**Product**

A 10-32 rack screw with a clip nut that slides onto the edge of a rack rail. It gives plain, unthreaded round holes a replaceable thread.

**Who needs it and why**

- Installers who mount servers, switches and amplifiers in 19-inch racks.
- They work from the aisle and cannot reach behind the rail with a spanner.

**Volume**

- 2,000,000 sets a year. One set serves one hole.

**Must fit**

- EIA-310 steel rails, 1.75 to 2.0 mm thick, with round holes of 7.14 mm centred 7.5 mm from a free edge. Square holes are outside this product.
- Hole spacing of 15.875, 15.875 and 12.7 mm. Every hole must be usable at once, so nothing may be wider than 12.7 mm along the rail.
- Painted equipment ears 1.5 to 5 mm thick, with holes 6 mm wide, some of them slotted.
- Thread: 10-32 UNF, class 2A/2B.
- Driver: No. 2 cross, ISO 4757 type H.

**Targets**

- Goes onto the rail by thumb, with 20 N at most.
- Finds the hole by itself, and stays there when nudged along the rail with 3 N.
- Takes 3 N m of tightening torque without stripping, breaking or spinning.
- The screw starts blind without crossing its thread.
- Tightening does not scratch the ear's paint.
- Once the screw is out, the nut comes off by hand and can be used again.
- No more than two loose items to handle per hole.
- A set weighs 9 g at most.

**Environment**

- Indoor equipment rooms, 10 to 40 °C, with some damp in storage.

---

**What the rail and the driver ask**

The thread has to sit behind a 2 mm sheet that I can reach only from its front and its edge. I size for 3.55 N m, so the brief's 3 N m has something in hand. With a torque factor of 0.22, the clamp load is 3.55 / (0.22 × 0.004826) = 3.3 kN. That load should run straight through ear and rail into the nut, at most squeezing the clip between them. The clip has three lighter jobs: carry the nut, find the hole, and stop the nut turning until friction takes over.

One steel block, slotted for the rail and tapped, would be simplest. With 5 mm of thread behind the rail and 1 mm of metal in front, it is about 12 × 14 × 6 mm of steel, or 7.9 g. A 4 g screw takes it past 9 g, and it has no spring to find the hole. So I want a strip clip.

Threading the strip itself fails too. A 0.45 mm strip is thinner than one pitch of 0.794 mm. A collar drawn from it would have a wall under 0.45 mm, and the thread alone is 0.43 mm deep. The nut is therefore its own piece.

**Enough spring in a small clip**

A lip must ride over a 2.0 mm rail and drop into its hole. In a plain U, the strip that flexes between lip and nut is only about 14 mm long. I fold it into a squared G instead: front leg, web, back wall, bridge, and an inner leg that carries the nut. That path is about 35 mm long, so the same opening bends it less sharply. The back wall also gives the thumb something to press for removal.

The clip is 12.3 mm wide, or 12.5 mm over the small stubs left by the strip's carrier. Centred on holes 12.7 mm apart, neighbours clear each other by 0.2 mm.

The mouth is 1.9 mm at the front leg. The leg's last 3.7 mm flare out by 5 degrees, which makes the gap 2.1 mm at the nut's upper edge, so the thickest rail enters freely. A tongue cut in the leg leans in by 4 degrees and leaves 1.5 mm at its end. It therefore presses even a 1.75 mm rail against the nut, where the leg alone would be slack.

The lip is part of the screw hole's rim, lanced and bent in by a further 22 degrees. It stands nearly 0.6 mm above the tongue and leaves about 1.06 mm to the nut, so a 2.0 mm rail opens the clip by 0.94 mm. The screw axis is 7.75 mm from the inside of the web. With the hole 7.5 mm from the rail's edge, the lip drops in about 0.5 mm before the edge reaches the web.

**A nut that bridges the hole**

The nut's head is 8.8 mm square and 3.0 mm thick. Inside its rounded edges the face is 8.2 mm wide, which leaves 24.5 mm² round a 7.14 mm hole: 3.3 kN / 24.5 mm² = 135 MPa. The clip's play lets the hole sit 0.3 mm off centre. An 8 mm head would have a 7.4 mm face, and the hole would then run past its edge.

A 6.3 mm square shank passes through a 6.6 mm square window in the inner leg, so the nut turns only about 3 degrees before it catches. Welding would draw the temper of the spring, so I stake the shank's four corners into lugs behind the leg. The screw pulls the head toward the rail, and the lugs carry none of the clamp load.

Head and shank give 5.0 mm of length. After the countersinks, at least 3.7 mm of full thread remains. Its shear area is about 40 mm², so the thread sees roughly 83 MPa; soft C10C shears at about 200 MPa.

At full clamp, friction between nut and rail holds 0.15 × 3.3 kN × 4.2 mm = 2.1 N m. The thread drags the nut round with about 1.7 N m, so the thin clip need not carry the final torque.

**A screw that starts blind**

With the thickest ear and rail, the nut's far end is 0.9 + 5 + 0.45 + 2.0 + 5.0 = 13.35 mm below the screw head. The screw is 19.05 mm long and its thread runs to 14.45 mm. A 15.9 mm screw with the same point would engage only 2.9 mm of the nut.

The point is a plain pilot, 3.2 mm across and 2.4 mm long. It enters the nut's bore of about 4 mm first and lines the screw up before the threads meet.

The truss head is 11.2 mm across, to spread the load on the ear. A nylon washer of the same diameter keeps the turning steel off the paint. Loose, it would be a third item to handle, so it lives on a 4.2 mm neck under the head. Its 4.6 mm bore is pressed over thread crests rolled to 4.72 to 4.80 mm and closes behind them.

The screw's weakest section is the ring of about 12 mm² between the recess floor and the neck: 3.3 kN / 12 mm² = 280 MPa, plus some twisting. Boron steel at about 30 HRC yields near 800 MPa.

**Making two million sets**

- **Clip:** C45 strip in a progressive die, formed soft with 0.7 mm inside radii. It is then quenched and tempered, tumbled, zinc plated and baked, because hardened spring steel can crack from the hydrogen that plating leaves. The die needs one thickness throughout and openings clear of the right-angle bends.
- **Nut:** C10C wire, headed, trimmed square, pierced, tapped and zinc plated. This steel is soft enough to stake. The corners are chamfered, since a header does not fill sharp ones.
- **Screw:** 23MnB4 wire, headed in two blows, with thread and neck rolled. It is then quenched, tempered and given black oxide.
- **Washer:** PA6, moulded in many cavities. It is the same on both faces, so it needs no sorting.

Only strip, wire and nylon granules are bought in.

**Putting it together**

Clip and nut are finished separately. The clip is sprung open by about 0.94 mm, as a 2.0 mm rail does, and the nut is fed in until its shank fills the window. An anvil pin through the front hole backs the nut. The shank's corners lie 4.33 mm from the axis, outside the back wall's 7.1 mm hole, so a 1.2 mm punch comes through that hole at 25 degrees and stakes them one by one. The screw is pressed through its washer and packed beside the clip nut.

**Check against the brief**

- **Rails, spacing, thread and driver:** met. Width is 12.5 mm against 12.7 mm; side play in the holes may let neighbours touch, but both still fit.
- **Ears of 1.5 to 5 mm:** met, with 1.1 mm of thread to spare on the thickest. With a thin ear and rail, the tip stands about 6 mm behind the clip.
- **Thumb force of 20 N:** to be tested; I estimate 10 N.
- **Finding the hole, and a 3 N nudge:** the lip reaches the hole with 0.5 mm to spare. Holding is to be tested; I estimate 4 N on the thinnest rail.
- **3 N m:** the stresses in screw and thread allow 3.55 N m; breaking, stripping and spinning are still to be tested.
- **Blind start:** the pilot provides for it; to be tested.
- **Paint:** to be tested. The washer carries 55 MPa round a 6 mm hole and about twice that over a long slot, where the nylon will yield. It creeps in both cases, and some preload will be lost. This is still open: the washer needs a material that bears about 120 MPa, and the preload left at 40 °C, the warmest the brief names, must be worked out.
- **Removal by hand and reuse:** to be tested. A thumb on the back wall, next to the web, frees the lip. Each tightening presses the tongue and the flare flat, and the flare will not recover fully. Quite flat, it would leave a 1.9 mm mouth for a 2.0 mm rail, so I have to work out its set before release and set the leg further from the nut if too little remains.
- **Two loose items:** met.
- **9 g:** met, at about 7 g.
- **Damp storage:** to be tested. The oiled black oxide on the screw protects less than the zinc; if it rusts, the screw needs a black zinc finish instead.

Two weak spots remain. Until the head seats, the driver's push goes through the clip. I estimate that it springs back from 30 N but keeps a 0.1 mm set after 40 N, so the screw must be run down lightly. The buyer has yet to be asked whether installers can keep to that; if not, the clip must be made stiffer. And the washer insulates the head, so this is not an earth bond.

design.py (build123d, millimetres) builds the pieces and their assembly, and ends with product, the parts list, where each made piece names the folder of its shop programs. Its other words: bodies: what moves as one, the first standing still; joins: how the copies of a body hold; joints: a tree, each at 0 in the pose drawn; after: joints that move first; loose: taken away before the rest moves; flexible: thin and springy; couples: gears, screws, belts and cables; order: each copy with the way it comes from, and how far; show: about six seconds of the product at work; set: formed after fitting; limbs: a latch, tab or flap that bends as part of its piece; yearly: how many are made in a year; spec: the ratings, loads, sizes and flows of such a product; turn: leaves its place by turning; tools: tool points with their payload.

FILE: design.py
"""10-32 slide-on clip nut for rack rails with round holes, with its screw and washer."""
from math import radians, sqrt, tan

from build123d import *


# No. 10-32 UNF: class 2B in the nut, 2A on the screw
THREAD, PITCH = 4.826, 25.4 / 32

# Nut: its flat face bears round an EIA-310 round hole of 7.14; it is not for square holes
NUT_AF, NUT_AC, NUT_H = 8.8, 11.8, 3.0
FACE_D, FACE_CHAMFER, EDGE_R = 10.0, 0.7, 0.3
BACK_D, BACK_CHAMFER = 11.0, 1.3
SHANK_AF, SHANK_L, SHANK_R, END_R = 6.3, 2.0, 0.3, 0.2
WINDOW = SHANK_AF + 0.3  # the square hole that keeps the nut from turning
SINK_D = 5.2  # countersink at each end of the thread
STAKE_D, LUG_D, LUG_H = 1.2, 1.8, 0.3
STAKE_LEAN = 25  # the staking punch comes through the back wall's hole at this angle to the axis

# Clip: a G of spring strip for EIA-310 rails 1.75 to 2 thick; off the rail, as here, it presses on nothing
STRIP = 0.45
BEND_R = 0.7  # annealed spring steel takes no tighter bend
WIDTH, HEIGHT = 12.3, 14.1  # with its stubs it passes a neighbour 12.7 away
BOX_DEPTH = 5.3  # back wall to the nut's seat
GAP = 1.9  # nut to front leg
DEPTH = BOX_DEPTH + NUT_H + GAP + STRIP
AXIS_Z = 8.2  # the lip drops into the hole before the rail's edge reaches the web
INNER_END = 3.2
FRONT_TIP = 5.4  # screw axis to the front leg's tip
FLARE_ROOT, FLARE_ANGLE = 1.7, 5
BACK_HOLE, FRONT_HOLE = 7.1, 5.6
STUB, STUB_FROM, STUB_TO = 0.1, 2.6, 11.8  # what is left of the strip's carrier
TONGUE_W, TONGUE_R = 7.5, 5.1
TONGUE_ROOT, TONGUE_SET = 0.7, 4  # the tongue leans in and presses the rail on the nut
SLOT_W, SLOT_R, SLOT_END = 9.5, 6.4, 1.1  # outside of the slot round the tongue
LIP_D, LIP_ROOT, LIP_ANGLE = 6.8, 1.8, 22
CORNER_R = 0.25
DIE_GAP = 0.04  # the cut round the lip

# Screw: truss head, pilot point; hardened for 3.55 N m
SCREW_L = 19.05
HEAD_D, HEAD_H, RIM_H, RIM_R, SEAT_R = 11.2, 3.0, 1.4, 0.6, 0.3
PILOT_D, PILOT_L, CONE_L, BLEND_R = 3.2, 2.4, 2.2, 3
THREAD_END = SCREW_L - PILOT_L - CONE_L
NECK_D, NECK_L, NECK_R = 4.2, 1.2, 0.2  # the plain neck that carries the washer
SCREW_X = 35

# Cross recess: ISO 4757 type H, No. 2
CROSS, WING_W, CORE_D = 4.6, 1.0, 2.6  # at the mouth
WING_DEPTH, WING_ANGLE, FLOOR_D, POINT_ANGLE = 2.5, 26.5, 2.29, 28  # the standard's cone and point
FLOOR = HEAD_H - WING_DEPTH
POINT = FLOOR - FLOOR_D / 2 * tan(radians(POINT_ANGLE))

# Washer
WASHER_D, WASHER_T = 11.2, 0.9
WASHER_BORE = 4.6  # pressed over the crests, which are rolled to 4.72 or more, it closes behind them on the neck

FROM_BASE = (Align.CENTER, Align.CENTER, Align.MIN)
FROM_TOP = (Align.CENTER, Align.CENTER, Align.MAX)
MID = STRIP / 2


def bent(plane, root, angle):
    """The plane, turned about the bend line at y = root."""
    return Plane(plane.location * Location((0, root, 0), (angle, 0, 0)) * Pos(0, -root))


# Middle planes of the front leg and of what is bent from it, each about the screw's axis
FRONT = Plane((DEPTH - MID, 0, AXIS_Z), x_dir=(0, 1, 0), z_dir=(1, 0, 0))
FLARE = bent(FRONT, FLARE_ROOT, FLARE_ANGLE)
TONGUE = bent(FRONT, TONGUE_ROOT, TONGUE_SET)
LIP = bent(TONGUE, -LIP_ROOT, LIP_ANGLE)


def on(plane, y):
    """A point of one of these planes, as seen from the side."""
    point = plane.from_local_coords((0, y, 0))
    return point.X, point.Z


def make_strip(width, *corners):
    with BuildPart() as strip:
        with BuildSketch(Plane.XZ):
            with BuildLine():
                FilletPolyline(*corners, radius=BEND_R + MID)
            trace(line_width=STRIP)
        extrude(amount=width / 2, both=True)
    return strip.part


def make_tongue():
    """With the lip, the rim of the screw hole on the web's side: a ramp going on, a square catch coming off."""
    root = on(FRONT, SLOT_END), on(FRONT, TONGUE_ROOT)
    with BuildPart() as lip:
        add(make_strip(LIP_D, *root, on(TONGUE, -LIP_ROOT), on(LIP, -LIP_D)))
        with Locations(LIP):
            Cylinder(LIP_D / 2 - DIE_GAP, DEPTH, mode=Mode.INTERSECT)
    with BuildPart() as tongue:
        add(make_strip(TONGUE_W, *root, on(TONGUE, -SLOT_R)))
        with BuildSketch(TONGUE) as outline:
            Circle(TONGUE_R)
            Rectangle(TONGUE_W, HEIGHT, mode=Mode.INTERSECT)
            fillet(outline.vertices(), CORNER_R)
            with BuildSketch(mode=Mode.SUBTRACT):
                Circle(LIP_D / 2)
                split(bisect_by=Plane.XZ.offset(LIP_ROOT - MID))
        extrude(amount=STRIP, both=True, mode=Mode.INTERSECT)
        add(lip)
    return tongue.part


def make_clip():
    with BuildPart() as clip:
        # flare, front leg, web, back wall, bridge, inner leg
        add(make_strip(WIDTH, on(FLARE, FRONT_TIP), on(FRONT, FLARE_ROOT), (DEPTH - MID, MID), (MID, MID),
                       (MID, HEIGHT - MID), (BOX_DEPTH - MID, HEIGHT - MID), (BOX_DEPTH - MID, INNER_END)))
        # back wall: carrier stubs, and the hole for the screw's tip and the staking punch
        with BuildSketch(Plane.YZ), Locations((0, STUB_FROM)):
            Rectangle(WIDTH + 2 * STUB, STUB_TO - STUB_FROM, align=(Align.CENTER, Align.MIN))
        extrude(amount=STRIP)
        with BuildSketch(Plane.YZ), Locations((0, AXIS_Z)):
            Circle(BACK_HOLE / 2)
        extrude(amount=STRIP, mode=Mode.SUBTRACT)
        # inner leg: the nut's window
        with BuildSketch(Plane.YZ.offset(BOX_DEPTH)), Locations((0, AXIS_Z)):
            RectangleRounded(WINDOW, WINDOW, CORNER_R)
        extrude(amount=-STRIP, mode=Mode.SUBTRACT)
        # front leg: the slot, the tongue in it, and the screw hole
        with BuildSketch(FRONT) as slot:
            Circle(SLOT_R)
            with Locations((0, SLOT_END)):
                Rectangle(SLOT_W, HEIGHT, align=(Align.CENTER, Align.MAX), mode=Mode.INTERSECT)
            fillet(slot.vertices(), CORNER_R)
        extrude(amount=STRIP, both=True, mode=Mode.SUBTRACT)
        add(make_tongue())
        with BuildSketch(FRONT):
            Circle(FRONT_HOLE / 2)
        extrude(amount=GAP, both=True, mode=Mode.SUBTRACT)
    return clip.part


def make_nut(staked=True):
    with BuildPart() as nut:
        # square head with rounded edges, its corners chamfered on both sides
        Box(NUT_AF, NUT_AF, NUT_H, align=FROM_BASE)
        fillet(nut.edges().group_by(Axis.Z)[-1], EDGE_R)
        with BuildSketch(Plane.XZ):
            Polygon((0, 0), (BACK_D / 2, 0), (NUT_AC / 2, BACK_CHAMFER), (NUT_AC / 2, NUT_H - FACE_CHAMFER),
                    (FACE_D / 2, NUT_H), (0, NUT_H), align=None)
        revolve(mode=Mode.INTERSECT)
        # square shank, and the thread
        with BuildSketch():
            RectangleRounded(SHANK_AF, SHANK_AF, SHANK_R)
        extrude(amount=-SHANK_L)
        fillet(nut.edges().group_by(Axis.Z)[0], END_R)
        with Locations(Plane.XY.offset(NUT_H), Plane.YX.offset(SHANK_L)):
            CounterSinkHole(THREAD / 2, SINK_D / 2, counter_sink_angle=90)
        # each corner of the shank is sheared down and outward into a lug behind the inner leg
        if staked:
            with Locations((0, 0, -STRIP - LUG_H)), PolarLocations(SHANK_AF / sqrt(2), 4, start_angle=45):
                Cylinder(STAKE_D / 2, SHANK_L, rotation=(0, STAKE_LEAN, 0), align=FROM_TOP, mode=Mode.SUBTRACT)
                Cylinder(LUG_D / 2, LUG_H, align=FROM_BASE)
    return nut.part


def cross_section():
    with BuildSketch() as cross:
        Rectangle(CROSS, WING_W)
        Rectangle(WING_W, CROSS)
    return cross.sketch


def screw_section(shank=THREAD, neck=NECK_D):
    """Half of the screw, with the tapered and pointed core of its recess."""
    pilot = PILOT_L - SCREW_L
    cone = CONE_L * (shank - PILOT_D) / (THREAD - PILOT_D)
    with BuildSketch() as section:
        with BuildLine():
            Polyline((0, HEAD_H), (0, -SCREW_L), (PILOT_D / 2, -SCREW_L), (PILOT_D / 2, pilot), (shank / 2, pilot + cone),
                     (shank / 2, -NECK_L - NECK_R), (neck / 2, -NECK_L), (neck / 2, 0), (HEAD_D / 2, 0), (HEAD_D / 2, RIM_H))
            TangentArc((0, HEAD_H), (HEAD_D / 2, RIM_H), tangent=(1, 0))
        make_face()
        for corner, radius in (((HEAD_D / 2, RIM_H), RIM_R), ((HEAD_D / 2, 0), SEAT_R), ((neck / 2, 0), NECK_R),
                               ((PILOT_D / 2, pilot), BLEND_R), ((PILOT_D / 2, -SCREW_L), NECK_R)):
            fillet(section.vertices().sort_by_distance(corner)[0], radius)
        Polygon((0, POINT), (FLOOR_D / 2, FLOOR), (CORE_D / 2, HEAD_H), (0, HEAD_H), align=None, mode=Mode.SUBTRACT)
    return section.sketch


def make_screw():
    section, cross = screw_section(), cross_section()
    # the wings of the recess end on the driver's cone
    with BuildPart() as wings:
        with Locations((0, 0, FLOOR)):
            Cone(FLOOR_D / 2, FLOOR_D / 2 + WING_DEPTH * tan(radians(WING_ANGLE)), WING_DEPTH, align=FROM_BASE)
        extrude(cross, amount=HEAD_H, mode=Mode.INTERSECT)
    with BuildPart() as screw:
        with BuildSketch(Plane.XZ):
            add(section)
        revolve()
        add(wings, mode=Mode.SUBTRACT)
    return screw.part


def make_washer():
    """The same on both sides of its middle plane."""
    with BuildPart() as washer:
        Cylinder(WASHER_D / 2, WASHER_T)
        Hole(WASHER_BORE / 2)
    return washer.part


if __name__ == "__main__":
    clip, nut, screw, washer = make_clip(), make_nut(), make_screw(), make_washer()
    on_its_head = Location((SCREW_X, 0, screw.bounding_box().max.Z), (180, 0, 0))
    assembly = Compound(children=[
        Location() * clip,  # Clip-1
        Location((BOX_DEPTH, 0, AXIS_Z), (0, 90, 0)) * nut,  # Nut-1
        on_its_head * screw,  # Screw-1
        on_its_head * Pos(0, 0, -WASHER_T / 2) * washer,  # Washer-1
    ])

# The loose screw is picked up, swung in line with the nut and driven home, one pitch a turn
SWING = (SCREW_X - AXIS_Z / 2, 0, AXIS_Z / 2)
HOME = SCREW_X - HEAD_H - WASHER_T - on(FLARE, FRONT_TIP)[0] - MID
RUN = HOME / PITCH * 360
# A rail going in, or a thumb on the back wall, spreads the G until the lip is clear of a rail of 2.
SPREAD = 7

BLUE_ZINC = "#a4bacb zinc steel"

product = {
    "name": "10-32 clip nut for round-hole rails, with rack screw",
    "yearly": 2000000,
    "pieces": {
        "Clip": {"folder": "clip", "material": "steel C45", "finish": BLUE_ZINC, "flexible": True},
        "Nut": {"folder": "nut", "material": "cold-heading steel C10C", "finish": BLUE_ZINC, "set": True},
        "Screw": {"folder": "screw", "material": "bolt steel 23MnB4", "finish": "blackened steel"},
        "Washer": {"folder": "washer", "material": "PA6", "finish": "black plastic", "flexible": True},
    },
    "bodies": {"clip nut": ["Clip-1", "Nut-1"], "washer": ["Washer-1"], "screw": ["Screw-1"]},
    "joins": [["Nut-1", "Clip-1", "stake"]],
    "joints": [
        {"name": "pick", "type": "turn-slide", "on": "clip nut", "moves": "washer", "at": SWING, "axis": [-1, 0, 0],
         "about": [0, -1, 0], "range": {"slide": [0, HOME], "turn": [0, 90]}, "after": {"pick.turn": 90}, "loose": True},
        {"name": "drive", "type": "hinge", "on": "washer", "moves": "screw", "at": [SCREW_X, 0, HEAD_H], "axis": [0, 0, 1],
         "range": [0, RUN], "after": {"pick.turn": 90}},
    ],
    "couples": [{"follows": "pick.slide", "drive": "drive", "ratio": PITCH / 360, "between": ["Nut-1", "Screw-1"]}],
    "limbs": [{"name": "spread", "of": "Clip-1", "with": ["Nut-1"], "at": [BOX_DEPTH - MID, 0, HEIGHT - MID], "axis": [0, 1, 0],
               "box": [[BOX_DEPTH - STRIP - BEND_R, -WIDTH, INNER_END - MID], [BOX_DEPTH + MID, WIDTH, HEIGHT + MID]],
               "range": [0, SPREAD], "after": {"pick.turn": 0, "pick.slide": 0}}],
    "order": [
        {"put": ["Clip-1"]},
        {"put": ["Nut-1"], "path": [[SHANK_L, 0, 0], [0, 0, HEIGHT]]},  # the clip springs open to let it past the lip
        {"group": "screw", "steps": [{"put": ["Screw-1"]}, {"put": ["Washer-1"], "from": [0, 0, 1], "travel": SCREW_L}]},
        {"put": ["@screw"], "from": [0, 0, 1], "travel": SCREW_L},
    ],
    "show": [
        {"move": {"spread": SPREAD}, "seconds": 0.8},
        {"move": {"spread": 0}, "seconds": 0.3},
        {"move": {"pick.turn": 90}, "seconds": 1},
        {"move": {"drive": RUN}, "seconds": 4, "steady": True},
    ],
    "spec": {
        "mates": [["Nut-1", "10-32"], ["Screw-1", "10-32"]],
        "swap": {"pull": [0, 0, -1], "grip": "Clip-1", "release": "spread", "tools": True, "undo": ["Screw-1"]},
        # Until the head seats, the driver's push goes through the clip.
        "loads": [{"joint": "drive", "newton_metres": 3.55}, {"on": "Nut-1", "newtons": 30, "way": [-1, 0, 0]}],
        "grams": 7,
    },
}
